We want to add a double-acting air cylinder to the range, 40 mm bore by 80 mm stroke, with a pivot at each end. It's for people who build packaging and woodworking machines and need to swing flaps, levers and clamps between two positions. It has to move 32 kg at 0.5 MPa and stop it by itself at both ends: 32 kg arriving at 430 mm/s, or 6 kg at the full 1,000 mm/s. The user must be able to tune the stop. Supply is filtered, oil-free air from 0.05 to 1.0 MPa through 6 mm tube, and it must start unloaded at 0.05. Proof pressure is 1.5 MPa. It works indoors, in dust, at 5 to 60 °C.

It must swap with other ISO 15552 cylinders: body 105 mm plus stroke, M6 mounting threads on a 38 mm square taking screws 16 mm deep, 35 mm d11 bosses, G1/4 ports, and an M12 x 1.25 rod end 24 mm long with its shoulder 30 mm off the cover. The rear pivot goes on a 12 mm pin in a 16 mm gap, 25 mm behind the body, and must forgive 5 degrees out of line because frames are welded. The front takes a 12 mm thick lever on a 12 mm pin that comes off by hand. Keep body and pivots inside 60 mm square, with air fittings and adjusters on one face and no more than 35 mm above it. The total should be under 2 kg. Customers add drop-in position switches later, 6 mm wide and 4.5 mm deep, inside that same square. Seals must be replaceable with hand tools.

Plan on 5,000 a year, as a middle-priced product. We have CNC lathes and mills, saws, presses, and an assembly and test bench. Around us are foundries, die casters, extruders, moulders, sheet-metal and cold-forming shops, platers, and the usual seal and bearing catalogues.

The designer's answer:

## What 32 kg and 1 MPa ask for

- Push at 0.5 MPa: 0.5 × π/4 × 40² = 628 N. With a 16 mm rod, pull is 0.5 × 1,056 mm² = 528 N. The payload weighs 314 N, so both directions keep a reserve for acceleration.
- Worst thrust, at 1 MPa: 1,257 N through rod, fork and eye.
- Proof: 1.5 × 1,257 mm² = 1,885 N trying to part the covers.
- Stopping: ½ × 32 × 0.43² and ½ × 6 × 1.0² are both 3 J.

## Fitting the stroke into 185 mm

The standard fixes the body at 185 mm. Two 27 mm covers leave a 131 mm barrel. Each cover enters it by a 9 mm spigot, which is also the piston's stop. A 32.7 mm piston then travels 131 − 18 − 32.7 = 80.3 mm. The cushions cannot take length from this, so their spears run into the covers, in the same cavities that the ports open into.

| Choice | Taken | Alternative, and why it loses |
|---|---|---|
| Body | Square extruded barrel, tie rods inside | Round tube with the tie rods outside: it has no slot for a drop-in switch, so each one needs a bracket. Screws into the barrel's corners: servicing wears aluminium threads |
| Barrel metal | Aluminium | Steel: 815 mm² × 131 mm weighs 0.84 kg against 0.29 kg, which takes the total past 2 kg. It would also screen the piston's magnet |
| Stop | Adjustable air cushion, 18 mm | Rubber bumper squeezed 3 mm: (3 J + 628 N × 0.003 m) / 0.003 m is 1.6 kN on average, with rebound and no adjustment |
| Rear pivot | Spherical bearing | Plain bush: 0.05 mm of play over 16 mm allows 0.2 degrees |
| Front pin | Folding spring pin | Pin with circlips: needs pliers |

## Stopping the load

A 20 mm spear on each side of the piston enters a floating lip seal about 18 mm before the end. Trapped air then leaves only through a 1.6 mm drilling and past a needle cone in a 2 mm seat. Three turns of M4 x 0.5 open the needle by 1.5 mm.

On a level stroke at 0.5 MPa, the cushion absorbs 3 J plus 628 N × 0.018 m, or 14.3 J. Spread over 942 mm² × 18 mm, that is a mean of 0.84 MPa. The peak is estimated at up to 1.4 MPa and needs testing.

The seal has 0.6 mm of lengthwise float. Supply air lifts it off its seat and passes through its flutes and notches, so the piston starts on its full area. Two 5 × 1 mm vents across the landing face keep that path open behind a landed piston.

The front spear is a sleeve against the rod's shoulder. The rear one is also the piston's nut. A standard M10 nut, 18.5 mm across corners, would leave under 1 mm of wall inside a 20 mm spear.

## Guiding and sealing

A 16 mm long bronze bush guides the rod and an acetal ring guides the piston. The ring sits at the piston's rear, so the two are still 60 mm apart, centre to centre, at full extension. The piston is 39.2 mm across and clears the bore by 0.4 mm all round, so the aluminium does not rub. NBR seals suit 5 to 60 °C, and the rod seal carries a wiper against dust. Because the air is oil-free, the bore, rod, spears, seals and guide ring are greased for life.

A bonded ferrite ring on the piston trips switches in the barrel's slots, two on each face.

## Holding the covers on

Four M6 tie rods are tightened to 2.9 kN each, against 1,885 / 4 = 471 N at proof. Their sleeve nuts sink into the covers and also provide the mounting threads. The rods end 17 mm below each face. The bearing ring under a nut, 9.0 by 6.3 mm, carries 2,900 / 32.4 = 89 MPa on the casting.

Port and needle share a face 27 mm long. Their centres are only 5.5 mm apart lengthwise, so the port moves 4.5 mm to one side and the needle 9 mm to the other. Both stay on the same sides at each end, which makes the covers opposite-handed.

## The two pivots and the air

The eye's lug carries 1,056 N of pull on (36 − 26) × 12 = 120 mm², about 9 MPa. The fork pin in double shear sees 1,257 / (2 × 112) = 5.6 MPa. As a pin-ended column 375 mm long, the rod would buckle at about 46 kN.

Swivel elbows stand 29 mm above the face. A straight fitting would send the tube itself up through the 35 mm limit. At 1,000 mm/s, air in the 4.2 mm passage moves at 1,257 / 13.9 = 90 m/s. The rear elbow extends the rod and the front one retracts it. There is no wiring.

## Pieces and how they are made

| Piece | Material | Process, and what it asks |
|---|---|---|
| Barrel | 6063-T6 | Extruded, sawn, fine-bored, hard anodised; constant section |
| Two covers | A380 | Die-cast, then machined; 5,000 of each a year pays for dies. Draft and cored pockets |
| Piston | 6061-T6 | Turned, with rim, grooves and bore in one chucking |
| Piston rod | C45 | Chromed 16 f7 bar; only ends and flats machined |
| Cushion sleeve, cushion nut | Brass C360 | Turned; nut tapped and broached |
| Needles | 11SMnPb30 | Turned, broached, nickel plated |
| Tie rods | C45 | Drawn wire, threads rolled, zinc plated |
| Tie rod nuts | C10C | Cold formed, tapped, zinc plated; 40,000 a year |
| Eye bracket | Ductile iron | Sand cast, milled, bored, painted |

Seals, bush, guide ring, magnet, retaining rings, spherical bearing, fork with pin, lock nut, screws and elbows are bought, and so is the regulator that goes in the box.

## Assembly and service

1. Fit bush and rod seal to the rod cover. Fit each cover's cushion seal, O-ring and needle. Screw the needle shut before its retaining ring goes in.
2. Dress the piston. Slide sleeve and piston onto the rod and tighten the cushion nut to 12 N·m with thread-locker.
3. Grease, then fit rod assembly and covers to the barrel.
4. Each tie rod has its front nut locked on and goes in as a bolt. Hold that nut with a key and tighten the rear one.
5. Add eye, lock nut, fork, pin and elbows, then proof and leak test.
6. Set the regulator to 0.25 MPa and pack it with the cylinder and the instructions.

For service, remove the eye, fork and lock nut, then the four rear nuts. The piston seal changes with the cushion nut still in place.

## Check against the brief

Each cylinder's box also holds two things that the model doesn't show: the regulator under "Cushion rating" and the instructions, with the warning under "No brake".

| Target | Verdict |
|---|---|
| 32 kg at 0.5 MPa | Met: 628 N out, 528 N in, against 314 N |
| 3 J stop at both ends; 1,000 mm/s | To be tested, on a level stroke and lowering 32 kg through the regulator supplied; without it, lowering 32 kg at 0.5 MPa is beyond the cushion's rating |
| User can tune the stop | Met: one needle per end |
| Start at 0.05 MPa | To be tested: 53 N available inward, drag estimated at 20 N |
| 1.5 MPa proof | To be tested on every cylinder; clamping is six times the parting load |
| ISO 15552 interfaces | Met: 185 mm body, 38 mm bolt square, 34.9 mm bosses (35 d11 is 34.76 to 34.92), G1/4 ports, M12 x 1.25 rod end 24 mm long with its shoulder at 30 mm; mounting screws have 17 mm of depth, with thread from 5 mm down |
| 5 degrees at the rear | Met: the lug touches a plain 16 mm gap at about 6 degrees; the ball, 16 mm wide with a 12 mm bore, sits 25 mm behind the body |
| Front pin off by hand | Met: its clip swings off the fork's neck and the pin slides out; the 12 mm lever has a 12.2 mm gap |
| 60 mm square; fittings 35 mm | Met: 53.5 mm; 29 mm with the elbows |
| Switches inside the square | Met: slots sunk in the barrel, 6.6 mm wide at the mouth and at least 4.9 mm deep under a centred 6 mm switch |
| Under 2 kg | Estimated at 1.55 to 1.7 kg; to be weighed |
| Dust, 5 to 60 °C | To be tested |
| Seals by hand tools | Met, except the piston's O-ring: it lies behind the thread-locked cushion nut, and undoing that by hand is to be tested |
| Middle price | Not costed; needs quotes at 5,000 a year for castings, extrusion, cold-formed nuts, coatings, bought parts and regulator, plus our own machining and assembly time |

Limits, and what stays open:

- **Thin wall.** Between needle bore and nut hole the casting is 1.4 mm thick. Covers are resin-impregnated and leak tested.
- **Hard landings.** The landing force is estimated at 10 kN against 11.6 kN of total clamping. That margin is small: preload set by torque scatters by about a quarter, which could leave 8.7 kN. A higher nut torque has to be worked out against the 89 MPa under the nuts, and the landing force measured, before release.
- **Cushion rating.** It is worked out for 0.5 MPa on a level stroke. Driving at 1 MPa raises the mean cushion pressure to about 1.5 MPa, and lowering 32 kg at 0.5 MPa raises it to about 1.2. Slowing down helps little in the first case, where thrust alone makes 1,257 / 942 = 1.3 MPa. A mean of 1.5 MPa already equals the proof pressure, so such users must lower the pressure or add dampers. The instructions have to say so, and the buyer has yet to be asked whether that will do. For lowering, every cylinder comes with a pressure regulator for 6 mm tube, set to 0.25 MPa, with a check valve for the returning air. The instructions place it in the line that drives the load down: 0.25 × 1,257 + 314 = 628 N, which brings the mean back to 0.84 MPa. It adds to the price, and lowering with it needs testing too.
- **Front alignment.** The fork has 0.2 mm of side play on the lever, so a sideways offset there bends the rod. Welded frames make that likely: the offset that rod and bush can take must be worked out and put in the instructions, or the lever needs a bearing that tilts.
- **No brake.** A raised load falls if air is lost. The instructions open with this warning and tell the machine's builder to hold the load with a latch, or with a pilot-operated check valve at the port and a way to vent the air it traps. That valve's pilot line must branch off between the machine's five-port valve and the regulator, so that it gets the full supply pressure and not 0.25 MPa, and gets it only while the load is driven down.

design.py (build123d, millimetres) builds the pieces and their assembly, and ends with product, the parts list, where each made piece names the folder of its shop programs. Its other words: bodies: what moves as one, the first standing still; joins: how the copies of a body hold; joints: a tree, each at 0 in the pose drawn; after: joints that move first; holds_by: the pair that keeps a setting, or hand, or load; lifted: off the floor for this move; flexible: thin and springy; stops: copies that meet at the end of a range; order: each copy with the way it comes from, and how far; show: about six seconds of the product at work; comes_out: pulls right out; bends: pressed aside as the other moves; yearly: how many are made in a year; spec: the ratings, loads, sizes and flows of such a product; turn: leaves its place by turning; drives: what moves each axis; tools: tool points with their payload. Part 1 of 2:

FILE: design.py
"""Double-acting ISO 15552 profile cylinder, 40 bore x 80 stroke, with air cushions, swivel eye and rod fork."""
from math import atan2, cos, degrees, pi, radians, sin, sqrt, tan

from build123d import *


# Main sizes, ISO 15552 for a 40 mm bore
BORE = 40
STROKE = 80
TRAVEL = STROKE + 0.3  # the stroke is held to +1/-0
SQUARE = 52
BOLT_SQUARE = 38
BODY_L = 105 + STROKE
PILOT_D, PILOT_L = 34.9, 4  # 35 d11
ROD_D = 15.97  # chromed and polished bar, 16 f7
ROD_STANDOUT = 30
END_THREAD, END_PITCH, END_L = 12, 1.25, 24
FLATS_AF, FLATS_L, FLATS_R = 13, 8.5, 3
AXIS_H = SQUARE / 2
LEAD = 0.5  # lead-in of seats and shafts
EDGE = 0.3  # small chamfers
KEY_PLAY = 0.05  # of a hexagon key in its socket

# Covers
COVER_L, COVER_R, COVER_EDGE = 27, 4, 0.5
DRAFT, CORE_DRAFT = 1, 2
PANEL_W, PANEL_STEP = 34, 0.2  # the die's slide leaves a seam on each side of the port face
NOSE_D, NOSE_L, NOSE_EDGE, NOSE_BLEND = 31.5, 17, 1, 2.5
POCKET_WALL, POCKET_INNER_D, POCKET_R, NUT_BOSS_D, FLOOR_R = 1.8, 36.2, 1.5, 14, 0.5
PORT_POCKET_DEPTH, PORT_POCKET_EDGE = 3, 5
POCKET_DEPTH, MID_POCKET_DEPTH, MID_POCKET_EDGE, NEEDLE_POCKET_DEPTH = 22, 4, -5, 13.5
NUT_HOLE_D = 11
NUT_SEAT, NUT_HOLE_DRAFT, TIE_HOLE_D = 24, 1.2, 6.3
SPIGOT_D, SPIGOT_L = 39.95, 9  # 40 f8
GASKET_ID, GASKET_CORD = 37.5, 1.5
GASKET_ROOT_D, GASKET_GROOVE_W, GASKET_AT = 37.7, 2, 32
CAVITY_D, CAVITY_FLOOR = 22.4, 7.5  # close round the sleeve, so that its rim backs the cushion seal
DISH_D, DISH_DEPTH, DISH_R = 27, 7, 1.5  # cores out the head cover's boss
CUSHION_GROOVE_D, CUSHION_GROOVE_W, CUSHION_MOUTH_D, CUSHION_MOUTH_L = 28, 7, 25.2, 5
LANDING_D, LANDING_STEP = 29, 0.5  # the piston lands on the solid ring outside this; the groove's lip stands back
CORED_D, CORED_W, CORED_DEPTH, CORED_START, CORED_SPAN = 42.8, 1.5, 3.6, -12, 46  # thins the port block from outside the gasket
VENT_W, VENT_DEPTH = 5, 1  # keeps the bypass and the rim open behind the landed piston
BUSH_ID, BUSH_OD, BUSH_L, BUSH_PRESS = 16.02, 20, 16, 0.04  # ISO 2795: s7 in an H7 seat, which closes its bore to 16 H7
ROD_HOLE_D = 16.6
WIPER_MOUTH_D = 20
WIPER_MOUTH_L, ROD_GROOVE_D, ROD_GROOVE_W = 1.5, 24, 5.5
COVER_TOP = COVER_L + SPIGOT_L
CUSHION_SEAT = COVER_TOP - CUSHION_MOUTH_L - CUSHION_GROOVE_W
BUSH_FLOOR = CAVITY_FLOOR - BUSH_L
ROD_GROOVE_AT = WIPER_MOUTH_L - NOSE_L

# Ports, G1/4 to ISO 228, with the 12 mm of full thread of ISO 1179-1; heights count from the axis
PORT_AT, PORT_OFFSET = 14, 4.5
PORT_THREAD, PORT_PITCH, PORT_DRILL = 13.16, 1.337, 11.8
PORT_SEAT_D, PORT_SEAT_H = 20, 25
PORT_FULL_THREAD, TAP_LEAD, PORT_FLOOR_H = 12, 2.7, 8  # the port opens straight into the cavity
PORT_THREAD_L = PORT_FULL_THREAD + TAP_LEAD

# Cushion needles; heights count from the axis, the needle's own lengths from the top of its head
NEEDLE_AT, NEEDLE_OFFSET, NEEDLE_MOUTH_D = 19.5, 9, 8
NEEDLE_BORE, NEEDLE_FLOOR_H, NEEDLE_SEAT_H = 7, 18.7, 11.5  # the bore narrows under the ring, for a wall to the tie-rod nut
NEEDLE_THREAD, NEEDLE_PITCH = 4, 0.5
ORIFICE_D, ORIFICE_END_H, BYPASS_D, BYPASS_H = 2, 3.5, 1.6, 13.2
CIRCLIP_OD, CIRCLIP_T, CIRCLIP_BACK, CIRCLIP_LUG, CIRCLIP_EYE_D = 8.4, 0.8, 1.1, 2.4, 1  # DIN 472 for an 8 mm bore, as it sits in its groove
CIRCLIP_ID, CIRCLIP_GAP = 6.8, 1.8  # the inner edge is off centre, so that the band tapers from its back to the lugs
CIRCLIP_GROOVE_W, CIRCLIP_TOP_H = 0.9, 24.7
NEEDLE_NOSE_D, NEEDLE_NOSE_L, NEEDLE_KEY = 3.4, 1.2, 2  # the nose rises between the ring's lugs
NEEDLE_KEY_DEPTH, NEEDLE_KEY_DRILL = 2.2, 2.8
NEEDLE_HEAD_D, NEEDLE_HEAD_L = 6.9, 3.2  # fully open, the head meets the ring's back and both lugs
NEEDLE_RING_ID, NEEDLE_RING_CORD, NEEDLE_ROOT_D, NEEDLE_GROOVE_W = 5.2, 1, 5.4, 1.4
NEEDLE_RELIEF_D, NEEDLE_RELIEF_W, NEEDLE_THREAD_END = 3.3, 1.2, 9.4
NEEDLE_STEM_D, NEEDLE_TIP_D, NEEDLE_CONE_L = 2.6, 1, 2.4
NEEDLE_TRAVEL, NEEDLE_LIFT = 1.5, 0.7  # three turns in all; set to 1.2 mm2 for the rated load
NEEDLE_LEDGE_H = CIRCLIP_TOP_H - CIRCLIP_GROOVE_W
VENT_ANGLE = degrees(atan2(NEEDLE_OFFSET, BYPASS_H))
NEEDLE_TAP_H = NEEDLE_SEAT_H + 1.5 * NEEDLE_PITCH
NEEDLE_SHUT_H = CIRCLIP_TOP_H - CIRCLIP_T - NEEDLE_TRAVEL
NEEDLE_L = NEEDLE_SHUT_H - NEEDLE_SEAT_H + NEEDLE_CONE_L * (ORIFICE_D - NEEDLE_TIP_D) / (NEEDLE_STEM_D - NEEDLE_TIP_D)

# Barrel
BARREL_L = BODY_L - 2 * COVER_L
BARREL_SQUARE, BARREL_R = 51.6, 4
SLOT_PITCH, SLOT_MOUTH, SLOT_W, SLOT_LIP = 21.6, 6.6, 7.2, 1.2
TUBE_WALL, PROFILE_R, SLOT_EDGE_R = 2.3, 0.5, 0.4
SLOT_DEPTH = 6.5
CHANNEL_W, CHANNEL_R, CHANNEL_SQUARE = 8.2, 2.9, 39.6  # tie-rod channels
BORE_LEAD_L, BORE_LEAD_ANGLE = 2.5, 20

# Tie rods and their sleeve nuts; nuts and mounting screws take 3.5 N m, for 2.9 kN in each rod
TIE_THREAD, TIE_PITCH = 6, 1
TIE_WIRE, TIE_START = 5.3, 17  # each end leaves a mounting screw the 16 mm of ISO 15552, and 1 to spare
TIE_LOCKED_L = NUT_SEAT - TIE_START  # the front nut is locked at the end of this thread, and so places the rod
TIE_THREAD_L = 10  # the rear nut draws up on this one
TIE_L = BODY_L - 2 * TIE_START
TIE_NUT_D, TIE_NUT_KEY = 9.6, 6.1
TIE_NUT_L, TIE_NUT_KEY_DEPTH = 23, 4

# Piston; places count from its rear face
PISTON_L = BARREL_L - 2 * SPIGOT_L - TRAVEL
PISTON_D, PISTON_BORE = 39.2, 12
WEAR_AT, WEAR_GROOVE_W, WEAR_ROOT_D = 4, 10, 37
WEAR_PLAY, WEAR_W, WEAR_GAP, WEAR_SCARF = 0.06, 9.8, 1.5, 30  # the ring bears before the rod can cock in its bush
MAGNET_AT, MAGNET_GROOVE_W, MAGNET_ID, MAGNET_OD, MAGNET_W, MAGNET_GAP = 17, 5, 31, 37.5, 4.9, 0.5
SEAL_AT, SEAL_GROOVE_W, SEAL_ROOT_D = 25.5, 3.6, 31
SEAL_W, SEAL_BAND, SEAL_SQUEEZE = 3.2, 1, 0.25
SEAL_BEAD, SEAL_CROWN, SEAL_FOLD, SEAL_FOLD_DEPTH = 1.1, 0.4, 1.2, 1.8
INNER_RING_ID, INNER_RING_CORD, INNER_RECESS_D, INNER_RECESS_L = 11.5, 1.5, 14.3, 2

# Cushion sleeves and seals
SLEEVE_D, SLEEVE_L, SLEEVE_TIP_D, SLEEVE_TAPER_L = 20, 27.5, 17, 4  # each cushion is 18 long
SLEEVE_NOSE_R, SLEEVE_BLEND_R = 0.6, 4
CUSHION_KEY, CUSHION_KEY_DEPTH, CUSHION_KEY_DRILL = 10, 5, 6.5
CUSHION_SEAL_OD, CUSHION_SEAL_ID, CUSHION_SEAL_W, CUSHION_HEEL = 27.8, 20.6, 6.4, 3
CUSHION_LIP_D, CUSHION_LIP_T, CUSHION_LIP_H, CUSHION_LIP_LEAD, CUSHION_RIM_T = 19.2, 0.9, 5.4, 0.6, 1.9
NOTCHES, NOTCH_W, NOTCH_DEPTH, FLUTE_DEPTH = 6, 5, 1.2, 0.9

# Rod seal
LIP_SQUEEZE, LIP_T, LIP_L, LIP_RELIEF = 0.3, 1, 3, 0.15
ROD_SEAL_W = 5.3
WIPER_STANDOUT = 1

# Rod; places count from its rear end
STUD_THREAD, STUD_PITCH, STUD_L, STUD_ENGAGED = 10, 1.25, 17, 14
JOURNAL_D = 11.97
RELIEF_W, RELIEF_DEPTH = 2.5, 0.9  # thread reliefs
ROD_START = COVER_TOP - STUD_ENGAGED
ROD_STEP = STUD_ENGAGED + PISTON_L + SLEEVE_L
ROD_SHOULDER = BODY_L + ROD_STANDOUT - ROD_START
ROD_L = ROD_SHOULDER + END_L
SEAL_LEAD_L, SEAL_LEAD = 1.5, 0.6  # eases the rod through its seal

# Eye bracket, ISO 15552 MP6, with a spherical plain bearing to ISO 12240-1 series K
EYE_AT, EYE_R, LUG_T = 25, 18, 12
PLATE_W, PLATE_T, PLATE_R, PLATE_EDGE, PLATE_DRAFT = 53.5, 10, 5.5, 1.2, 1  # flush with the cover above and below
SCOOP_W, SCOOP_FLOOR, SCOOP_R, BOSS_R = 23, 7, 2.5, 5  # the plate steps down between its screw bosses
LUG_ROOT_T, LUG_ROOT_H, LUG_ROOT_R, LUG_BLEND, CHEEK_BLEND, LUG_DRAFT = 15.5, 0.6, 1, 3, 2, 1.5
SCREW_L, SCREW_HEAD_D, SCREW_HEAD_L, SCREW_KEY, SCREW_KEY_DEPTH = 20, 10, 6, 5, 3.3
SCREW_SEAT, SCREW_HOLE_D, SCREW_SINK_D, SCREW_HEAD_R = 5.5, 6.6, 11, 0.9
RECESS_D, RECESS_DEPTH = 35, 4.5
RACE_D, RACE_W, RACE_PRESS = 26, 12, 0.02  # the seat is 26 M7, bored to the tight end
BALL_D, BALL_W, BALL_BORE, BALL_PLAY, BALL_TILT = 22.2, 16, 12, 0.06, 13

# Lock nut, ISO 8675, and fork, DIN 71752 G12 x 24
LOCK_NUT_AF, LOCK_NUT_L = 18, 6
FORK_AT = 221.5
FORK_SQUARE, FORK_L, FORK_PIN_AT, FORK_THROAT = 24, 62, 48, 24
FORK_GAP = 12.2  # 12 B13
FORK_EDGE_R, FORK_TIP_R = 0.8, 19
NECK_D, NECK_L, NECK_BLEND, FORK_CONE = 20, 18, 1.5, 20

# Folding spring pin for that fork
PIN_HOLE_D, PIN_D, PIN_L, PIN_CHAMFER = 12, 11.94, 28, 1
PIN_HEAD_D, PIN_HEAD_L, PIN_RELIEF_D, PIN_RELIEF_W = 14, 1.2, 11.5, 1
RIVET_HEAD_D, RIVET_HEAD_L = 8, 0.8
RIVET_D, RIVET_HOLE_D = 6, 6.2
CLIP_T, CLIP_W, CLIP_R, CLIP_TOE, CLIP_CORNER_R = 0.6, 12, 2.4, 10, 5
RIB_ANGLE, RIB_L, RIB_FRONT, RIB_BACKS = 45, 1.5, 5, (21, 26)  # the leg's edges are turned out; the upper one is shorter
CLIP_LEG, CLIP_L, JOGGLE_ANGLE = 27.5, 46.5, 45
BAND_W, BAND_RISE, BAND_WRAP = 12.5, 3, 115  # leg and band meet in plain bends
FLARE_ANGLE, FLARE_BEND_R, FLARE_LAND, FLARE_L, FLARE_R = 125, 1.6, 0.8, 2, 1.5
BAND_D = NECK_D - 0.3  # the band is sprung over the neck
JOGGLE = FORK_SQUARE / 2 + PIN_HEAD_L - BAND_D / 2

# Push-in elbows, R1/4 for 6 mm tube; heights count from the port's seat, lengths from the stem
ELBOW_SCREWED, ELBOW_TURNS_SHOWN, ELBOW_NECK_D = 6.5, 3, 12.6
ELBOW_AF, ELBOW_HEX_AT, ELBOW_HEX_TOP = 14, 6.3, 11.2
ELBOW_H, STEM_D = 23.8, 10
SOCKET_D, SOCKET_START, SOCKET_END = 12.8, 6.8, 18.3
COLLAR_D, COLLAR_T, ELBOW_L, TUBE_HOLE_D = 11.4, 1.4, 21.5, 6.2
GUIDE_RIM_D, GUIDE_RIM_T = 10.8, 0.6
ELBOW_PASSAGE, NIPPLE_D, NIPPLE_TOP, NIPPLE_PLAY = 4.2, 7.4, 19.5, 0.1
BARB_D, BARB_AT, BARB_L = 8.2, 13, 1.5
SWIVEL_AT, SWIVEL_ID, SWIVEL_CORD, SWIVEL_ROOT_D, SWIVEL_GROOVE_W = 17.3, 5.7, 1, 5.9, 1.4
CARTRIDGE_D, CARTRIDGE_AT, TUBE_STOP, TUBE_SEAL_L, TUBE_GRIP_D = 9.6, 9, 5.5, 2.5, 5.6
GUIDE_ID, GUIDE_BARB_D, GUIDE_MOUTH_D, GRIPPER_T, GRIPPER_L = 8.6, 10.4, 7.8, 0.3, 2.6
GUIDE_AT = CARTRIDGE_AT + TUBE_SEAL_L

# Settings
CLIP_SWING, CLIP_OPEN = 326, 90  # the clip swings until its back meets the neck
ROD_SPIN = 7
LOCK_NUT_TURN = 20
REAR_ELBOW_TURN, FRONT_ELBOW_TURN = -90, -19
REAR_STUD_TURN, FRONT_STUD_TURN = -2, -4

UP = (Align.CENTER, Align.CENTER, Align.MIN)
DOWN = (Align.CENTER, Align.CENTER, Align.MAX)
CORNERS = [(x * BOLT_SQUARE / 2, y * BOLT_SQUARE / 2) for x, y in ((1, 1), (-1, 1), (-1, -1), (1, -1))]
HEAD_HAND, ROD_HAND = -1, 1  # the side of each cover that its port lies on


def slope(angle):
    return tan(radians(angle))


def half_section(*points):
    """Half of a round piece's section, from (diameter, z) corners."""
    with BuildSketch(Plane.XZ) as section:
        with BuildLine():
            Polyline([(d / 2, z) for d, z in points], close=True)
        make_face()
    return section.sketch


def disc(d, start, end, mode=Mode.ADD):
    """A round step on the z axis of the piece in hand."""
    revolve(half_section((0, start), (d, start), (d, end), (0, end)), Axis.Z, mode=mode)


def bore(d, start, end):
    disc(d, start, end, Mode.SUBTRACT)


def groove(root_d, outer_d, start, width):
    revolve(half_section((root_d, start), (outer_d, start), (outer_d, start + width), (root_d, start + width)), Axis.Z, mode=Mode.SUBTRACT)


def rims(builder, d, *levels, axis=Axis.Z):
    """The round edges of diameter d at these levels along an axis."""
    return [edge for edge in builder.edges().filter_by(GeomType.CIRCLE)
            if abs(2 * edge.radius - d) < 1e-3 and any(abs(edge.arc_center.dot(axis.direction) - level) < 1e-3 for level in levels)]


def hexagon(across_flats, z):
    with BuildSketch(Plane.XY.offset(z)) as outline:
        RegularPolygon(across_flats / 2, 6, major_radius=False)
    return outline.sketch


def chamfered_hexagon(across_flats, start, end):
    """A nut's body, its corners turned off at 30 degrees."""
    land, over = across_flats - 0.2, across_flats * 1.2
    drop = (over - land) / 2 * slope(30)
    with BuildPart() as nut:
        extrude(hexagon(across_flats, start), end - start)
        revolve(half_section((0, start), (land, start), (over, start + drop), (over, end - drop), (land, end), (0, end)), Axis.Z, mode=Mode.INTERSECT)
    return nut.part


def o_ring(inner_d, cord):
    with BuildPart() as ring:
        Torus((inner_d + cord) / 2, cord / 2)
    return ring.part


def barrel_profile(bore_d):
    """The extrusion: a round tube in a square skin, with eight switch slots and four tie-rod channels."""
    face = BARREL_SQUARE / 2
    with BuildSketch() as slots:
        with Locations((-SLOT_PITCH / 2, face - SLOT_DEPTH), (SLOT_PITCH / 2, face - SLOT_DEPTH)):
            Rectangle(SLOT_W, SLOT_DEPTH - SLOT_LIP, align=(Align.CENTER, Align.MIN))
            Rectangle(SLOT_MOUTH, SLOT_DEPTH, align=(Align.CENTER, Align.MIN))
        Circle(BORE / 2 + TUBE_WALL, mode=Mode.SUBTRACT)
        fillet(slots.vertices().filter_by_position(Axis.Y, 0, face - 2 * SLOT_LIP), PROFILE_R)
    with BuildSketch() as profile:
        RectangleRounded(BARREL_SQUARE, BARREL_SQUARE, BARREL_R)
        with PolarLocations(0, 4):
            add(slots.sketch, mode=Mode.SUBTRACT)
        fillet([v for v in profile.vertices() if max(abs(v.X), abs(v.Y)) > face - 0.01 and min(abs(v.X), abs(v.Y)) < face - BARREL_R - 1], SLOT_EDGE_R)
        with GridLocations(CHANNEL_SQUARE, CHANNEL_SQUARE, 2, 2):
            RectangleRounded(CHANNEL_W, CHANNEL_W, CHANNEL_R, mode=Mode.SUBTRACT)
        Circle(bore_d / 2, mode=Mode.SUBTRACT)
    return profile.sketch


def make_barrel():
    mouth = BORE + 2 * BORE_LEAD_L * slope(BORE_LEAD_ANGLE)
    with BuildPart() as barrel:
        extrude(barrel_profile(BORE), BARREL_L)
        for end, inner in ((0, BORE_LEAD_L), (BARREL_L, BARREL_L - BORE_LEAD_L)):
            revolve(half_section((0, end), (mouth, end), (BORE, inner), (0, inner)), Axis.Z, mode=Mode.SUBTRACT)
    return barrel.part


def cover_block(hand):
    """The square die casting that both covers start from: outer face at z = 0, port face toward +y."""
    with BuildPart() as top_pocket:  # shallow beside the port
        loft([pocket_outline(z) for z in (0, NEEDLE_POCKET_DEPTH)], ruled=True)
        for depth, edge in ((PORT_POCKET_DEPTH, PORT_POCKET_EDGE), (MID_POCKET_DEPTH, MID_POCKET_EDGE)):
            with BuildSketch(Plane.XY.offset(depth)):
                with Locations((HEAD_HAND * (edge + SQUARE / 2), 0)):
                    Rectangle(SQUARE, SQUARE)
            extrude(amount=NEEDLE_POCKET_DEPTH, taper=-2 * CORE_DRAFT, mode=Mode.SUBTRACT)
        fillet([edge for floor in top_pocket.faces().filter_by(Plane.XY).sort_by(Axis.Z)[1:] for edge in floor.edges()], FLOOR_R)
        if hand == ROD_HAND:
            mirror(about=Plane.YZ, mode=Mode.REPLACE)
    with BuildPart() as pocket:
        loft([pocket_outline(z) for z in (0, POCKET_DEPTH)], ruled=True)
        fillet(pocket.edges().group_by(Axis.Z)[-1], FLOOR_R)
    with BuildPart() as nut_hole:
        Cone(NUT_HOLE_D / 2, NUT_HOLE_D / 2 - NUT_SEAT * slope(NUT_HOLE_DRAFT), NUT_SEAT, align=UP)
        fillet(nut_hole.edges().group_by(Axis.Z)[-1], FLOOR_R)
    with BuildPart() as block:
        with BuildSketch(Plane.YX.offset(-COVER_L)):
            RectangleRounded(SQUARE, SQUARE, COVER_R)
        extrude(amount=COVER_L, taper=DRAFT)
        fillet(block.edges().group_by(Axis.Z)[0], COVER_EDGE)
        add(slide_face(SQUARE), mode=Mode.SUBTRACT)
        add(top_pocket.part, mode=Mode.SUBTRACT)
        with PolarLocations(0, 3, 90, 270):
            add(pocket.part, mode=Mode.SUBTRACT)
        with Locations(CORNERS):
            add(nut_hole.part, mode=Mode.SUBTRACT)
    return block.part


def slide_face(reach):
    """All that lies over the sunk panel of the port face, out to reach from the axis."""
    inner = SQUARE / 2 - PANEL_STEP
    with BuildPart() as above:
        with BuildSketch(Plane.YZ):
            Polygon((inner - COVER_L * slope(DRAFT), 0), (reach, 0), (reach, COVER_L), (inner, COVER_L), align=None)
        extrude(amount=PANEL_W / 2, both=True)
    return above.part


def barrel_seam():
    """What the chamfer takes off the edge that meets the barrel."""
    with BuildPart() as waste:
        with Locations((0, 0, COVER_L)):
            Box(2 * SQUARE, 2 * SQUARE, 2 * COVER_EDGE, align=DOWN)
        with BuildSketch(Plane.YX.offset(-COVER_L)):
            RectangleRounded(SQUARE - 2 * COVER_EDGE, SQUARE - 2 * COVER_EDGE, COVER_R - COVER_EDGE)
        extrude(amount=2 * COVER_EDGE, taper=-45, mode=Mode.SUBTRACT)
    return waste.part


def pocket_outline(z):
    """A cored pocket between the hub, two nut bosses and the outer wall, z below the cover's face."""
    lean = z * slope(CORE_DRAFT)
    top = SQUARE / 2 - COVER_L * slope(DRAFT) - POCKET_WALL - lean
    hub, boss, corner = POCKET_INNER_D / 2 + lean, NUT_BOSS_D / 2 + lean, POCKET_R - lean
    nut = Vector(BOLT_SQUARE / 2, BOLT_SQUARE / 2)
    along = ((hub + corner) ** 2 - (boss + corner) ** 2 + nut.length ** 2) / (2 * nut.length)
    across = sqrt((hub + corner) ** 2 - along ** 2)
    low = Vector(along - across, along + across) / sqrt(2)  # centre of the corner between hub and boss
    high = Vector(nut.X - sqrt((boss + corner) ** 2 - (top - corner - nut.Y) ** 2), top - corner)  # and between boss and wall
    on_hub, on_wall = low.normalized() * hub, Vector(high.X, top)
    boss_low, boss_high = (nut + (centre - nut).normalized() * boss for centre in (low, high))
    with BuildSketch(Plane.XY.offset(z)) as outline:
        with BuildLine():
            RadiusArc(on_hub, boss_low, -corner)
            RadiusArc(boss_low, boss_high, boss)
            RadiusArc(boss_high, on_wall, -corner)
            mirror(about=Plane.YZ)
            Line(on_wall, (-on_wall.X, top))
            RadiusArc((-on_hub.X, on_hub.Y), on_hub, hub)
        make_face()
    return outline.sketch


def port_cavity(top):
    """The cored room that the cushion sleeve runs into, from its floor up to top."""
    floor_d, top_d = (CAVITY_D + 2 * (z - CUSHION_SEAT) * slope(CORE_DRAFT) for z in (CAVITY_FLOOR, top))
    with BuildPart() as cavity:
        revolve(half_section((0, CAVITY_FLOOR), (floor_d, CAVITY_FLOOR), (top_d, top), (0, top)), Axis.Z)
        fillet(rims(cavity, floor_d, CAVITY_FLOOR), FLOOR_R)
    return cavity.part


def cored_slot(hand):
    """A curved slot in the barrel face, beside the spigot and behind the port; it holds no pressure."""
    with BuildPart() as slot:
        with BuildSketch(Plane.XY.offset(COVER_L - CORED_DEPTH)):
            with BuildLine():
                middle = CenterArc((0, 0), CORED_D / 2, 90 - hand * CORED_START, -hand * CORED_SPAN)
            SlotArc(middle, CORED_W)
        extrude(amount=CORED_DEPTH + 1.5, dir=(0, 0, 1), taper=-CORE_DRAFT)
        fillet(slot.edges().group_by(Axis.Z)[0], FLOOR_R)
    return slot.part


def port_face(x, z):
    return Plane((x, SQUARE / 2, z), x_dir=(1, 0, 0), z_dir=(0, 1, 0))


def cover(hand):
    """What both covers have: spigot, cushion groove, port, needle seat and bypass."""
    top = SQUARE / 2
    with BuildPart() as piece:
        add(cover_block(hand))
        add(barrel_seam(), mode=Mode.SUBTRACT)
        disc(PILOT_D, -PILOT_L, 0)
        disc(SPIGOT_D, COVER_L, COVER_TOP)
        chamfer(rims(piece, SPIGOT_D, COVER_TOP) + rims(piece, PILOT_D, -PILOT_L), LEAD)
        groove(GASKET_ROOT_D, BORE, GASKET_AT - GASKET_GROOVE_W / 2, GASKET_GROOVE_W)
        add(port_cavity(CUSHION_SEAT), mode=Mode.SUBTRACT)
        add(cored_slot(hand), mode=Mode.SUBTRACT)
        bore(CUSHION_GROOVE_D, CUSHION_SEAT, CUSHION_SEAT + CUSHION_GROOVE_W)
        bore(CUSHION_MOUTH_D, CUSHION_SEAT, COVER_TOP)
        bore(LANDING_D, COVER_TOP - LANDING_STEP, COVER_TOP)
        chamfer(rims(piece, CUSHION_MOUTH_D, COVER_TOP - LANDING_STEP), EDGE)
        with Locations(Location((0, 0, COVER_TOP), (0, 0, hand * VENT_ANGLE))):
            Box(VENT_W, BORE + 1, VENT_DEPTH, align=DOWN, mode=Mode.SUBTRACT)
        with Locations(CORNERS):
            Cylinder(TIE_HOLE_D / 2, COVER_L, align=UP, mode=Mode.SUBTRACT)
        chamfer(rims(piece, TIE_HOLE_D, COVER_L), LEAD)
        with Locations(port_face(hand * PORT_OFFSET, PORT_AT)):
            for d, floor in ((PORT_SEAT_D, PORT_SEAT_H), (PORT_THREAD, PORT_SEAT_H - PORT_THREAD_L), (PORT_DRILL, PORT_FLOOR_H)):
                Cylinder(d / 2, top - floor, align=DOWN, mode=Mode.SUBTRACT)
        chamfer(rims(piece, PORT_THREAD, PORT_SEAT_H, axis=Axis.Y), EDGE)
        with Locations(port_face(-hand * NEEDLE_OFFSET, NEEDLE_AT)):
            for d, floor in ((NEEDLE_MOUTH_D, NEEDLE_LEDGE_H), (NEEDLE_BORE, NEEDLE_FLOOR_H), (NEEDLE_THREAD, NEEDLE_TAP_H),
                             (NEEDLE_THREAD - NEEDLE_PITCH, NEEDLE_SEAT_H), (ORIFICE_D, ORIFICE_END_H)):
                Cylinder(d / 2, top - floor, align=DOWN, mode=Mode.SUBTRACT)
            Cone(NEEDLE_MOUTH_D / 2, NEEDLE_MOUTH_D / 2 + LEAD, LEAD, align=DOWN, mode=Mode.SUBTRACT)
            with Locations((0, 0, NEEDLE_LEDGE_H - top)):  # lead-in for the O-ring
                Cone(NEEDLE_BORE / 2, NEEDLE_BORE / 2 + LEAD * slope(30), LEAD, align=DOWN, mode=Mode.SUBTRACT)
            with Locations((0, 0, CIRCLIP_TOP_H - top)):
                Cylinder(CIRCLIP_OD / 2, CIRCLIP_GROOVE_W, align=DOWN, mode=Mode.SUBTRACT)
        with Locations((-hand * NEEDLE_OFFSET, BYPASS_H, NEEDLE_AT)):
            Cylinder(BYPASS_D / 2, COVER_TOP - NEEDLE_AT, align=UP, mode=Mode.SUBTRACT)
    return piece.part


def dish():
    """The hollow that is cored into the head cover's boss."""
    floor, floor_d = DISH_DEPTH - PILOT_L, DISH_D - 2 * DISH_DEPTH * slope(2 * CORE_DRAFT)
    with BuildPart() as hollow:
        revolve(half_section((0, -PILOT_L - DISH_DEPTH), (2 * DISH_D - floor_d, -PILOT_L - DISH_DEPTH), (floor_d, floor), (0, floor)), Axis.Z)
        fillet(rims(hollow, floor_d, floor), DISH_R)
    return hollow.part


def make_head_cover():
    with BuildPart() as piece:
        add(cover(HEAD_HAND))
        add(dish(), mode=Mode.SUBTRACT)
    return piece.part


def nose():
    """The rod cover's cast boss, ahead of its pilot."""
    tip_d = NOSE_D - 2 * (NOSE_L - PILOT_L - NOSE_BLEND) * slope(CORE_DRAFT)
    with BuildPart() as boss:
        revolve(half_section((0, -NOSE_L), (tip_d, -NOSE_L), (NOSE_D, -PILOT_L - NOSE_BLEND), (PILOT_D - 2 * LEAD, -PILOT_L), (0, -PILOT_L)), Axis.Z)
        fillet(rims(boss, NOSE_D, -PILOT_L - NOSE_BLEND), NOSE_BLEND)
        fillet(rims(boss, tip_d, -NOSE_L), NOSE_EDGE)
    return boss.part


def make_rod_cover():
    with BuildPart() as piece:
        add(cover(ROD_HAND))
        add(nose())
        bore(ROD_HOLE_D, -NOSE_L, CAVITY_FLOOR)
        bore(BUSH_OD, BUSH_FLOOR, CAVITY_FLOOR)
        bore(ROD_GROOVE_D, ROD_GROOVE_AT, ROD_GROOVE_AT + ROD_GROOVE_W)
        bore(WIPER_MOUTH_D, -NOSE_L, ROD_GROOVE_AT)
        with Locations((0, 0, CAVITY_FLOOR - EDGE)):  # lead-in for the bush
            Cone(BUSH_OD / 2, BUSH_OD / 2 + LEAD, LEAD / slope(30), align=UP, mode=Mode.SUBTRACT)
        chamfer(rims(piece, WIPER_MOUTH_D, -NOSE_L), EDGE)
    return piece.part


def make_rod_bush():
    with BuildPart() as bush:
        disc(BUSH_OD + BUSH_PRESS, 0, BUSH_L)
        bore(BUSH_ID, 0, BUSH_L)
        chamfer(bush.edges().filter_by(GeomType.CIRCLE), EDGE)
    return bush.part


def make_rod_seal():
    """A U-cup whose heel lies at z = 0, its lips toward +z and its wiper out through the cover's mouth."""
    lip_in, lip_out = ROD_D - 2 * LIP_SQUEEZE, ROD_GROOVE_D + 2 * LIP_SQUEEZE
    heel_in, neck, root = ROD_D + 2 * LIP_RELIEF, WIPER_MOUTH_D - 0.1, ROD_SEAL_W - LIP_L
    middle, tip = (ROD_D + ROD_GROOVE_D) / 2, -WIPER_MOUTH_L - WIPER_STANDOUT
    with BuildPart() as seal:
        revolve(half_section((heel_in, root), (lip_in, ROD_SEAL_W), (lip_in + 2 * LIP_T, ROD_SEAL_W), (middle - LIP_T, root),
                             (middle + LIP_T, root), (lip_out - 2 * LIP_T, ROD_SEAL_W), (lip_out, ROD_SEAL_W), (ROD_GROOVE_D, root),
                             (ROD_GROOVE_D - LIP_RELIEF, 0), (neck, 0), (neck, -WIPER_MOUTH_L), (lip_in + 2 * LIP_T, tip),
                             (ROD_D - LIP_SQUEEZE, tip), (heel_in, -WIPER_MOUTH_L / 2)), Axis.Z)
    return seal.part


def make_cushion_seal():
    """Its heel at z = 0 seats toward the port and its rim centres it; supply air lifts it off and passes through the flutes and notches."""
    rim_in, lip_end = CUSHION_SEAL_OD - 2 * CUSHION_RIM_T, CUSHION_LIP_H + CUSHION_LIP_LEAD
    with BuildPart() as seal:
        revolve(half_section((CUSHION_SEAL_ID, 0), (CUSHION_SEAL_OD, 0), (CUSHION_SEAL_OD, CUSHION_SEAL_W), (rim_in, CUSHION_SEAL_W),
                             (rim_in, CUSHION_HEEL), (CUSHION_SEAL_ID + 2 * CUSHION_LIP_T, CUSHION_HEEL),
                             (CUSHION_LIP_D + 2 * CUSHION_LIP_T, lip_end), (CUSHION_LIP_D + 2 * CUSHION_LIP_LEAD, lip_end),
                             (CUSHION_LIP_D, CUSHION_LIP_H), (CUSHION_SEAL_ID, CUSHION_HEEL)), Axis.Z)
        for inward, depth in ((CUSHION_RIM_T + LEAD, NOTCH_DEPTH), (FLUTE_DEPTH, CUSHION_SEAL_W)):
            with BuildSketch(Plane.XY.offset(CUSHION_SEAL_W)):
                with PolarLocations(CUSHION_SEAL_OD / 2, NOTCHES):
                    Rectangle(2 * inward, NOTCH_W)
            extrude(amount=-depth, mode=Mode.SUBTRACT)
    return seal.part


def make_cushion_needle():
    with BuildPart() as needle:
        disc(NEEDLE_NOSE_D, 0, NEEDLE_NOSE_L)
        disc(NEEDLE_HEAD_D, -NEEDLE_HEAD_L, 0)
        disc(NEEDLE_THREAD, -NEEDLE_THREAD_END, -NEEDLE_HEAD_L)
        chamfer(rims(needle, NEEDLE_THREAD, -NEEDLE_THREAD_END) + rims(needle, NEEDLE_HEAD_D, -NEEDLE_HEAD_L) + rims(needle, NEEDLE_NOSE_D, NEEDLE_NOSE_L), EDGE)
        revolve(half_section((0, -NEEDLE_L), (NEEDLE_TIP_D, -NEEDLE_L), (NEEDLE_STEM_D, NEEDLE_CONE_L - NEEDLE_L),
                             (NEEDLE_STEM_D, -NEEDLE_THREAD_END), (0, -NEEDLE_THREAD_END)), Axis.Z)
        groove(NEEDLE_ROOT_D, NEEDLE_BORE, -(NEEDLE_HEAD_L + NEEDLE_GROOVE_W) / 2, NEEDLE_GROOVE_W)
        groove(NEEDLE_RELIEF_D, NEEDLE_BORE, -NEEDLE_HEAD_L - NEEDLE_RELIEF_W, NEEDLE_RELIEF_W)
        bore(NEEDLE_KEY, NEEDLE_NOSE_L - NEEDLE_KEY_DRILL, NEEDLE_NOSE_L)
        extrude(hexagon(NEEDLE_KEY + KEY_PLAY, NEEDLE_NOSE_L), -NEEDLE_KEY_DEPTH, mode=Mode.SUBTRACT)
    return needle.part


def make_retaining_ring():
    """A tapered band, with its gap and two lugs toward +x."""
    eye_y = (CIRCLIP_GAP + CIRCLIP_LUG) / 2
    eye_x = sqrt(((CIRCLIP_OD - CIRCLIP_LUG) / 2) ** 2 - eye_y ** 2)
    with BuildPart() as ring:
        with BuildSketch():
            Circle(CIRCLIP_OD / 2)
            with Locations((CIRCLIP_BACK - (CIRCLIP_OD - CIRCLIP_ID) / 2, 0)):
                Circle(CIRCLIP_ID / 2, mode=Mode.SUBTRACT)
            Rectangle(CIRCLIP_OD, CIRCLIP_GAP, align=(Align.MIN, Align.CENTER), mode=Mode.SUBTRACT)
            for side in (1, -1):
                SlotCenterPoint((CIRCLIP_OD / 2, side * eye_y), (eye_x, side * eye_y), CIRCLIP_LUG)
            Circle(CIRCLIP_OD / 2, mode=Mode.INTERSECT)
            with Locations((eye_x, eye_y), (eye_x, -eye_y)):
                Circle(CIRCLIP_EYE_D / 2, mode=Mode.SUBTRACT)
        extrude(amount=CIRCLIP_T)
    return ring.part


def make_tie_rod():
    with BuildPart() as rod:
        disc(TIE_WIRE, 0, TIE_L)
        disc(TIE_THREAD, 0, TIE_THREAD_L)
        disc(TIE_THREAD, TIE_L - TIE_LOCKED_L, TIE_L)
        chamfer(rims(rod, TIE_THREAD, 0, TIE_L), LEAD)
    return rod.part


def make_tie_rod_nut():
    """The tie rod takes the inner end of its thread, a mounting screw the outer end."""
    with BuildPart() as nut:
        disc(TIE_NUT_D, 0, TIE_NUT_L)
        chamfer(rims(nut, TIE_NUT_D, 0, TIE_NUT_L), EDGE)
        bore(TIE_THREAD, 0, TIE_NUT_L)
        chamfer(rims(nut, TIE_THREAD, 0), (TIE_HOLE_D - TIE_THREAD) / 2)
        extrude(hexagon(TIE_NUT_KEY, TIE_NUT_L), -TIE_NUT_KEY_DEPTH, mode=Mode.SUBTRACT)
    return nut.part


def make_piston_rod():
    with BuildPart() as rod:
        disc(STUD_THREAD, 0, STUD_L)
        disc(JOURNAL_D, STUD_L, ROD_STEP)
        revolve(half_section((0, ROD_STEP), (ROD_D, ROD_STEP), (ROD_D, ROD_SHOULDER - SEAL_LEAD_L), (ROD_D - 2 * SEAL_LEAD, ROD_SHOULDER), (0, ROD_SHOULDER)), Axis.Z)
        disc(END_THREAD, ROD_SHOULDER, ROD_L)
        chamfer(rims(rod, STUD_THREAD, 0) + rims(rod, END_THREAD, ROD_L), RELIEF_DEPTH)
        chamfer(rims(rod, JOURNAL_D, STUD_L), LEAD)
        groove(STUD_THREAD - 2 * RELIEF_DEPTH, ROD_D, STUD_L - RELIEF_W, RELIEF_W)
        groove(END_THREAD - 2 * RELIEF_DEPTH, ROD_D, ROD_SHOULDER, RELIEF_W)
        with BuildSketch(Plane.XZ):  # spanner flats
            with Locations((0, ROD_SHOULDER)), GridLocations(FLATS_AF + ROD_D, 0, 2, 1):
                RectangleRounded(ROD_D, 2 * FLATS_L, FLATS_R)
        extrude(amount=ROD_D, both=True, mode=Mode.SUBTRACT)
    return rod.part


def make_piston():
    with BuildPart() as piston:
        disc(PISTON_D, 0, PISTON_L)
        chamfer(rims(piston, PISTON_D, 0, PISTON_L), LEAD)
        groove(WEAR_ROOT_D, BORE, WEAR_AT, WEAR_GROOVE_W)
        groove(MAGNET_ID, BORE, MAGNET_AT, MAGNET_GROOVE_W)
        groove(SEAL_ROOT_D, BORE, SEAL_AT, SEAL_GROOVE_W)
        bore(PISTON_BORE, 0, PISTON_L)
        bore(INNER_RECESS_D, PISTON_L - INNER_RECESS_L, PISTON_L)
        chamfer(rims(piston, PISTON_BORE, 0) + rims(piston, INNER_RECESS_D, PISTON_L), EDGE)
    return piston.part


def make_piston_seal():
    """Two-way Z-ring: a bead on the groove's root and one on the bore, with a slanted web that folds between them and that the air spreads."""
    inner, outer, half = SEAL_ROOT_D - 2 * SEAL_SQUEEZE, BORE + 2 * SEAL_SQUEEZE, SEAL_W / 2
    side = [(inner, SEAL_BAND / 2), (inner + 2 * SEAL_CROWN, half), (inner + 2 * SEAL_BEAD, half), (inner + 2 * SEAL_BEAD, half - SEAL_FOLD_DEPTH),
            (inner + 2 * (SEAL_BEAD + EDGE), half - SEAL_FOLD_DEPTH), (inner + 2 * (SEAL_BEAD + SEAL_FOLD + EDGE), half), (outer - 2 * SEAL_CROWN, half), (outer, SEAL_BAND / 2)]
    with BuildPart() as seal:
        revolve(half_section(*side, *[(inner + outer - d, -z) for d, z in side]), Axis.Z)
    return seal.part


def make_wear_ring():
    """A band with a slanted gap."""
    with BuildPart() as ring:
        disc(BORE - WEAR_PLAY, -WEAR_W / 2, WEAR_W / 2)
        bore(WEAR_ROOT_D, -WEAR_W / 2, WEAR_W / 2)
        chamfer(rims(ring, BORE - WEAR_PLAY, -WEAR_W / 2, WEAR_W / 2), EDGE)
        with BuildSketch(Plane.XZ):
            Rectangle(WEAR_GAP, 2 * WEAR_W, rotation=WEAR_SCARF)
        extrude(amount=BORE, dir=(0, 1, 0), mode=Mode.SUBTRACT)
    return ring.part


def make_magnet_ring():
    """Split, so that it opens over the piston's lands."""
    with BuildPart() as ring:
        disc(MAGNET_OD, -MAGNET_W / 2, MAGNET_W / 2)
        bore(MAGNET_ID, -MAGNET_W / 2, MAGNET_W / 2)
        Box(MAGNET_GAP, MAGNET_OD, MAGNET_W, align=(Align.CENTER, Align.MAX, Align.CENTER), mode=Mode.SUBTRACT)
    return ring.part


def sleeve_blank():
    """A cushion spear: the piston's side at z = 0, the entry taper and its rounded nose at the far end."""
    with BuildPart() as sleeve:
        revolve(half_section((0, 0), (SLEEVE_D, 0), (SLEEVE_D, SLEEVE_L - SLEEVE_TAPER_L), (SLEEVE_TIP_D, SLEEVE_L), (0, SLEEVE_L)), Axis.Z)
        fillet(rims(sleeve, SLEEVE_D, SLEEVE_L - SLEEVE_TAPER_L), SLEEVE_BLEND_R)
        fillet(rims(sleeve, SLEEVE_TIP_D, SLEEVE_L), SLEEVE_NOSE_R)
        chamfer(rims(sleeve, SLEEVE_D, 0), EDGE)
    return sleeve.part


def make_cushion_sleeve():
    with BuildPart() as sleeve:
        add(sleeve_blank())
        bore(PISTON_BORE, 0, SLEEVE_L)
        chamfer(rims(sleeve, PISTON_BORE, SLEEVE_L), LEAD)
    return sleeve.part


def make_cushion_nut():
    """The rear cushion sleeve, which is also the piston's nut."""
    with BuildPart() as nut:
        add(sleeve_blank())
        bore(STUD_THREAD, 0, SLEEVE_L)
        chamfer(rims(nut, STUD_THREAD, 0), EDGE)
        extrude(hexagon(CUSHION_KEY + KEY_PLAY, SLEEVE_L), -CUSHION_KEY_DEPTH, mode=Mode.SUBTRACT)
    return nut.part


def eye_plate(waist):
    """The plate, scooped out between its screw bosses from each edge in to the lug's foot."""
    with BuildPart() as plate:
        with BuildSketch() as pad:
            RectangleRounded(PLATE_W, SQUARE, PLATE_R)
            with GridLocations(0, SQUARE + 2 * waist, 1, 2):
                RectangleRounded(SCOOP_W, SQUARE, SCOOP_R, mode=Mode.SUBTRACT)
            fillet([v for v in pad.vertices() if abs(v.X) < SCOOP_W / 2 + 0.1 and abs(v.Y) > SQUARE / 2 - 0.1], BOSS_R)
        extrude(amount=PLATE_T, taper=PLATE_DRAFT)
        fillet(plate.edges().group_by(Axis.Z)[-1], PLATE_EDGE)
        with BuildPart() as base:
            with BuildSketch():
                RectangleRounded(PLATE_W, SQUARE, PLATE_R)
            extrude(amount=SCOOP_FLOOR, taper=PLATE_DRAFT)
            fillet(base.edges().group_by(Axis.Z)[-1], FLOOR_R)
    return plate.part


def eye_casting():
    """Plate and lug as they leave the sand: base at z = 0, the lug across x."""
    touch = (EYE_R * cos(radians(LUG_DRAFT)), EYE_AT + EYE_R * sin(radians(LUG_DRAFT)))
    foot = touch[0] + (touch[1] - SCOOP_FLOOR) * slope(LUG_DRAFT)
    cheek = LUG_ROOT_T / 2
    crest = cheek - (SQUARE - PLATE_T) * slope(DRAFT)
    with BuildPart() as casting:
        with BuildSketch(Plane.YZ):
            with BuildLine():
                FilletPolyline(touch, (foot, SCOOP_FLOOR), (foot + LUG_BLEND, SCOOP_FLOOR), radius=LUG_BLEND)
                Polyline((foot + LUG_BLEND, SCOOP_FLOOR), (foot + LUG_BLEND, 0), (0, 0))
                mirror(about=Plane.YZ)
                ThreePointArc(touch, (0, EYE_AT + EYE_R), (-touch[0], touch[1]))
            make_face()
        extrude(amount=LUG_ROOT_T, both=True)
        with BuildSketch(Plane.XZ):
            with BuildLine():
                FilletPolyline((crest, SQUARE), (cheek, PLATE_T), (LUG_ROOT_T, PLATE_T), radius=CHEEK_BLEND)
                Polyline((LUG_ROOT_T, PLATE_T), (LUG_ROOT_T, 0), (0, 0))
                mirror(about=Plane.YZ)
                Line((-crest, SQUARE), (crest, SQUARE))
            make_face()
        extrude(amount=SQUARE, both=True, mode=Mode.INTERSECT)
        add(eye_plate(foot))
    return casting.part


def make_eye_bracket():
    seat_d = RACE_D - RACE_PRESS
    with BuildPart() as eye:
        add(eye_casting())
        with BuildSketch(Plane.XZ):  # the lug's milled cheeks
            with Locations((0, PLATE_T + LUG_ROOT_H + SQUARE / 2)), GridLocations(LUG_T + SQUARE, 0, 2, 1):
                RectangleRounded(SQUARE, SQUARE, LUG_ROOT_R)
        extrude(amount=SQUARE, both=True, mode=Mode.SUBTRACT)
        with Locations((0, 0, EYE_AT)):
            Cylinder(seat_d / 2, LUG_T, rotation=(0, 90, 0), mode=Mode.SUBTRACT)
        bore(RECESS_D, 0, RECESS_DEPTH)
        chamfer(rims(eye, seat_d, LUG_T / 2, axis=Axis.X) + rims(eye, RECESS_D, 0), LEAD)
        with Locations([(x, y, PLATE_T) for x, y in CORNERS]):
            CounterBoreHole(SCREW_HOLE_D / 2, SCREW_SINK_D / 2, PLATE_T - SCREW_SEAT)
    return eye.part


def make_bearing_race():
    with BuildPart() as race:
        Cylinder(RACE_D / 2, RACE_W)
        chamfer(race.edges().filter_by(GeomType.CIRCLE), EDGE)
        Sphere((BALL_D + BALL_PLAY) / 2, mode=Mode.SUBTRACT)
        for side in (1, -1):
            bore(BALL_D - 1, side * RACE_W / 2, side * (RACE_W / 2 - LEAD))
    return race.part


def make_bearing_ball():
    with BuildPart() as ball:
        Sphere(BALL_D / 2)
        Cylinder(BALL_D, BALL_W, mode=Mode.INTERSECT)
        bore(BALL_BORE, -BALL_W, BALL_W)
        chamfer(rims(ball, BALL_BORE, BALL_W / 2, -BALL_W / 2), EDGE)
    return ball.part


def make_socket_screw():
    with BuildPart() as screw:
        disc(SCREW_HEAD_D, 0, SCREW_HEAD_L)
        disc(TIE_THREAD, -SCREW_L, 0)
        fillet(rims(screw, SCREW_HEAD_D, SCREW_HEAD_L), SCREW_HEAD_R)
        chamfer(rims(screw, TIE_THREAD, -SCREW_L), LEAD)
        extrude(hexagon(SCREW_KEY, SCREW_HEAD_L), -SCREW_KEY_DEPTH, mode=Mode.SUBTRACT)
    return screw.part


def make_lock_nut():
    with BuildPart() as nut:
        add(chamfered_hexagon(LOCK_NUT_AF, 0, LOCK_NUT_L))
        bore(END_THREAD, 0, LOCK_NUT_L)
    return nut.part

def make_fork():
    """The neck's end at z = 0, the pin along x."""
    with BuildPart() as fork:
        with BuildSketch():
            RectangleRounded(FORK_SQUARE, FORK_SQUARE, FORK_EDGE_R)
        extrude(amount=FORK_L)
        with BuildSketch(Plane.XZ) as waste:
            with BuildLine():
                Polyline((NECK_D / 2, 0), (NECK_D, 0), (NECK_D, NECK_L + NECK_D / 2 * slope(FORK_CONE)), (NECK_D / 2, NECK_L), close=True)
            make_face()
            fillet(waste.vertices().group_by(Axis.X)[0].sort_by(Axis.Y)[-1], NECK_BLEND)
        revolve(axis=Axis.Z, mode=Mode.SUBTRACT)
        chamfer(rims(fork, NECK_D, 0), LEAD)
        with BuildSketch(Plane.YZ):  # rounded tips
            with Locations((0, FORK_L - FORK_TIP_R)):
                Circle(FORK_TIP_R)
                Rectangle(2 * FORK_TIP_R, FORK_L, align=(Align.CENTER, Align.MAX))
        extrude(amount=FORK_SQUARE, both=True, mode=Mode.INTERSECT)
        with Locations((0, 0, FORK_PIN_AT - FORK_THROAT)):
            Box(FORK_GAP, FORK_SQUARE, FORK_L, align=UP, mode=Mode.SUBTRACT)
        with Locations((0, 0, FORK_PIN_AT)):
            Cylinder(PIN_HOLE_D / 2, FORK_SQUARE, rotation=(0, 90, 0), mode=Mode.SUBTRACT)
        chamfer(rims(fork, PIN_HOLE_D, FORK_SQUARE / 2, -FORK_SQUARE / 2, axis=Axis.X), EDGE)
        bore(END_THREAD, 0, FORK_PIN_AT - FORK_THROAT)
        chamfer(rims(fork, END_THREAD, 0), EDGE)
    return fork.part


def make_fork_pin():
    """The clip lies on z = 0, under the riveted head."""
    tip = -PIN_HEAD_L - PIN_L
    with BuildPart() as pin:
        disc(PIN_D, tip, -PIN_HEAD_L)
        disc(PIN_HEAD_D, -PIN_HEAD_L, 0)
        disc(RIVET_D, 0, CLIP_T)
        disc(RIVET_HEAD_D, CLIP_T, CLIP_T + RIVET_HEAD_L)
        groove(PIN_RELIEF_D, PIN_HEAD_D, -PIN_HEAD_L - PIN_RELIEF_W, PIN_RELIEF_W)
        chamfer(rims(pin, PIN_D, tip), PIN_CHAMFER)
        fillet(rims(pin, RIVET_HEAD_D, CLIP_T + RIVET_HEAD_L), LEAD)
    return pin.part


def make_spring_clip():
    """The leg runs from the rivet toward -x and steps down to the neck; the band rises toward +y and wraps over it."""
    half, mid = CLIP_T / 2, CLIP_R + CLIP_T / 2
    knee = -CLIP_LEG - mid * slope(JOGGLE_ANGLE / 2)
    with BuildPart() as clip:
        with BuildSketch(Plane.XZ):
            with BuildLine():
                FilletPolyline((CLIP_W, half), (knee, half), (knee - JOGGLE / slope(JOGGLE_ANGLE), half - JOGGLE), (-CLIP_L, half - JOGGLE), radius=mid)
            trace(line_width=CLIP_T)
        extrude(amount=CLIP_W, both=True)
        with BuildSketch() as leg:
            with BuildLine():
                Polyline((CLIP_TOE, CLIP_W / 2), (-RIB_BACKS[0], CLIP_W / 2), (-CLIP_LEG, BAND_RISE), (-CLIP_L, BAND_RISE),
                         (-CLIP_L, -BAND_RISE), (BAND_W - CLIP_L, -CLIP_W / 2), (CLIP_TOE, -CLIP_W / 2), close=True)
            make_face()
            fillet(leg.vertices().group_by(Axis.X)[-1], CLIP_CORNER_R)
            Circle(RIVET_HOLE_D / 2, mode=Mode.SUBTRACT)
        extrude(amount=CLIP_W, both=True, mode=Mode.INTERSECT)
        for side, back in zip((1, -1), RIB_BACKS):
            with BuildSketch(Plane.YZ.offset(-back)):
                with BuildLine():
                    turn = JernArc((side * CLIP_W / 2, half), (side, 0), mid, side * RIB_ANGLE)
                    PolarLine(turn @ 1, RIB_L, direction=turn % 1)
                trace(line_width=CLIP_T)
            extrude(amount=back + RIB_FRONT, dir=(1, 0, 0))
        with BuildSketch(Plane.YZ.offset(-CLIP_L)):
            with BuildLine():
                shoulder = JernArc((BAND_RISE, half - JOGGLE), (1, 0), BAND_D / 2 - BAND_RISE + half, -90)
                crown = PolarLine(shoulder @ 1, BAND_RISE, direction=shoulder % 1)
                wrap = JernArc(crown @ 1, crown % 1, BAND_D / 2 + half, -BAND_WRAP)
                land = PolarLine(wrap @ 1, FLARE_LAND, direction=wrap % 1)
                flare = JernArc(land @ 1, land % 1, FLARE_BEND_R + half, FLARE_ANGLE)
                lip = PolarLine(flare @ 1, FLARE_L, direction=flare % 1)
            trace(line_width=CLIP_T)
        extrude(amount=BAND_W, dir=(1, 0, 0))
        tip = Plane.YZ.offset(BAND_W / 2 - CLIP_L).from_local_coords(lip @ 1)
        fillet(clip.faces().sort_by(lambda face: (face.center() - tip).length)[0].edges().sort_by(SortBy.LENGTH)[:2], FLARE_R)
    return clip.part


def make_elbow_stud():
    root = PORT_THREAD - 1.2 * PORT_PITCH
    turns = [corner for k in range(ELBOW_TURNS_SHOWN) for corner in ((PORT_THREAD, (k + 0.2) * PORT_PITCH), (root, (k + 0.6) * PORT_PITCH), (PORT_THREAD, (k + 1) * PORT_PITCH))]
    with BuildPart() as stud:
        revolve(half_section((0, -ELBOW_SCREWED), (PORT_THREAD, -ELBOW_SCREWED), *turns, (ELBOW_NECK_D, (ELBOW_TURNS_SHOWN + 0.4) * PORT_PITCH),
                             (ELBOW_NECK_D, ELBOW_HEX_AT), (0, ELBOW_HEX_AT)), Axis.Z)
        add(chamfered_hexagon(ELBOW_AF, ELBOW_HEX_AT, ELBOW_HEX_TOP))
        disc(NIPPLE_D, ELBOW_HEX_TOP, NIPPLE_TOP)
        chamfer(rims(stud, PORT_THREAD, -ELBOW_SCREWED) + rims(stud, NIPPLE_D, NIPPLE_TOP), LEAD)
        revolve(half_section((0, BARB_AT), (BARB_D, BARB_AT), (NIPPLE_D, BARB_AT + BARB_L), (0, BARB_AT + BARB_L)), Axis.Z)
        groove(SWIVEL_ROOT_D, BARB_D, SWIVEL_AT - SWIVEL_GROOVE_W / 2, SWIVEL_GROOVE_W)
        bore(ELBOW_PASSAGE, -ELBOW_SCREWED, NIPPLE_TOP)
    return stud.part


ARM = Plane.YZ.shift_origin((0, 0, ELBOW_H)).location  # the tube's axis in an elbow


def make_elbow_body():
    with BuildPart() as arm:
        disc(STEM_D, 0, SOCKET_START)
        disc(SOCKET_D, SOCKET_START, SOCKET_END)
        fillet(rims(arm, SOCKET_D, SOCKET_START, SOCKET_END), LEAD)
        bore(ELBOW_PASSAGE, 0, SOCKET_END)
        bore(TUBE_HOLE_D, TUBE_STOP, SOCKET_END)
        bore(CARTRIDGE_D, CARTRIDGE_AT, SOCKET_END)
        bore(GUIDE_BARB_D, GUIDE_AT, GUIDE_AT + BARB_L)
    with BuildPart() as body:
        disc(STEM_D, ELBOW_HEX_TOP, ELBOW_H)
        with Locations((0, 0, ELBOW_H)):
            Sphere(STEM_D / 2)
        add(ARM * arm.part)
        bore(NIPPLE_D + NIPPLE_PLAY, ELBOW_HEX_TOP, NIPPLE_TOP + NIPPLE_PLAY)
        bore(BARB_D + NIPPLE_PLAY, BARB_AT - NIPPLE_PLAY, BARB_AT + BARB_L)
        bore(ELBOW_PASSAGE + 0.4, NIPPLE_TOP, ELBOW_H + ELBOW_PASSAGE / 2 + 0.4)
        with Locations(ARM):
            Cylinder(ELBOW_PASSAGE / 2, TUBE_STOP, align=UP, mode=Mode.SUBTRACT)
    return body.part


def make_tube_seal():
    middle = CARTRIDGE_AT + TUBE_SEAL_L / 2
    with BuildPart() as seal:
        revolve(half_section((TUBE_HOLE_D, CARTRIDGE_AT), (CARTRIDGE_D, CARTRIDGE_AT), (CARTRIDGE_D + 2 * LIP_SQUEEZE, middle),
                             (CARTRIDGE_D, GUIDE_AT), (TUBE_HOLE_D, GUIDE_AT), (TUBE_GRIP_D, middle)), Axis.Z)
    return seal.part


def make_tube_gripper():
    start = GUIDE_AT
    with BuildPart() as gripper:
        revolve(half_section((TUBE_GRIP_D, start), (TUBE_GRIP_D + 2 * GRIPPER_T, start), (GUIDE_ID, start + GRIPPER_L / 2), (GUIDE_ID, start + GRIPPER_L),
                             (GUIDE_ID - 2 * GRIPPER_T, start + GRIPPER_L), (GUIDE_ID - 2 * GRIPPER_T, start + GRIPPER_L / 2)), Axis.Z)
        with BuildSketch(Plane.XY.offset(start)):
            with PolarLocations(GUIDE_ID / 2, 6):
                Rectangle(GUIDE_ID / 2, GRIPPER_T)
        extrude(amount=GRIPPER_L / 3, mode=Mode.SUBTRACT)
    return gripper.part


def make_collar_guide():
    with BuildPart() as guide:
        disc(CARTRIDGE_D, GUIDE_AT, SOCKET_END)
        revolve(half_section((0, GUIDE_AT), (CARTRIDGE_D, GUIDE_AT), (GUIDE_BARB_D, GUIDE_AT + BARB_L), (0, GUIDE_AT + BARB_L)), Axis.Z)
        disc(GUIDE_RIM_D, SOCKET_END, SOCKET_END + GUIDE_RIM_T)
        fillet(rims(guide, GUIDE_RIM_D, SOCKET_END + GUIDE_RIM_T), LEAD)
        bore(GUIDE_ID, 0, SOCKET_END)
        bore(GUIDE_MOUTH_D, 0, ELBOW_L)
    return guide.part


def make_release_collar():
    with BuildPart() as collar:
        disc(GUIDE_ID - NIPPLE_PLAY, GUIDE_AT + GRIPPER_L, SOCKET_END)
        disc(GUIDE_MOUTH_D - NIPPLE_PLAY, SOCKET_END, ELBOW_L)
        disc(COLLAR_D, ELBOW_L - COLLAR_T, ELBOW_L)
        bore(TUBE_HOLE_D, 0, ELBOW_L)
        fillet(rims(collar, COLLAR_D, ELBOW_L, ELBOW_L - COLLAR_T) + rims(collar, TUBE_HOLE_D, ELBOW_L), EDGE)
    return collar.part


def forward(y, x=0, z=0):
    """A place on or beside the cylinder's axis, the piece's z toward the fork."""
    return Plane((x, y, AXIS_H + z), x_dir=(-1, 0, 0), z_dir=(0, 1, 0)).location


def backward(y, x=0, z=0):
    return Plane((x, y, AXIS_H + z), x_dir=(1, 0, 0), z_dir=(0, -1, 0)).location


PORTS = [(PORT_OFFSET, y, AXIS_H + PORT_SEAT_H) for y in (PORT_AT, BODY_L - PORT_AT)]
NEEDLES = [(-NEEDLE_OFFSET, y, AXIS_H + NEEDLE_SHUT_H + NEEDLE_LIFT) for y in (NEEDLE_AT, BODY_L - NEEDLE_AT)]
STUDS = [Location(port, (0, 0, turn)) for port, turn in zip(PORTS, (REAR_STUD_TURN, FRONT_STUD_TURN))]
ELBOWS = [Location(port, (0, 0, turn)) for port, turn in zip(PORTS, (REAR_ELBOW_TURN, FRONT_ELBOW_TURN))]
COVERS = [forward(0), backward(BODY_L)]
SPIN = Rot(0, 0, ROD_SPIN)
PISTON_CENTRE = (0, COVER_TOP + PISTON_L / 2, AXIS_H)
EYE_CENTRE = (0, -EYE_AT, AXIS_H)
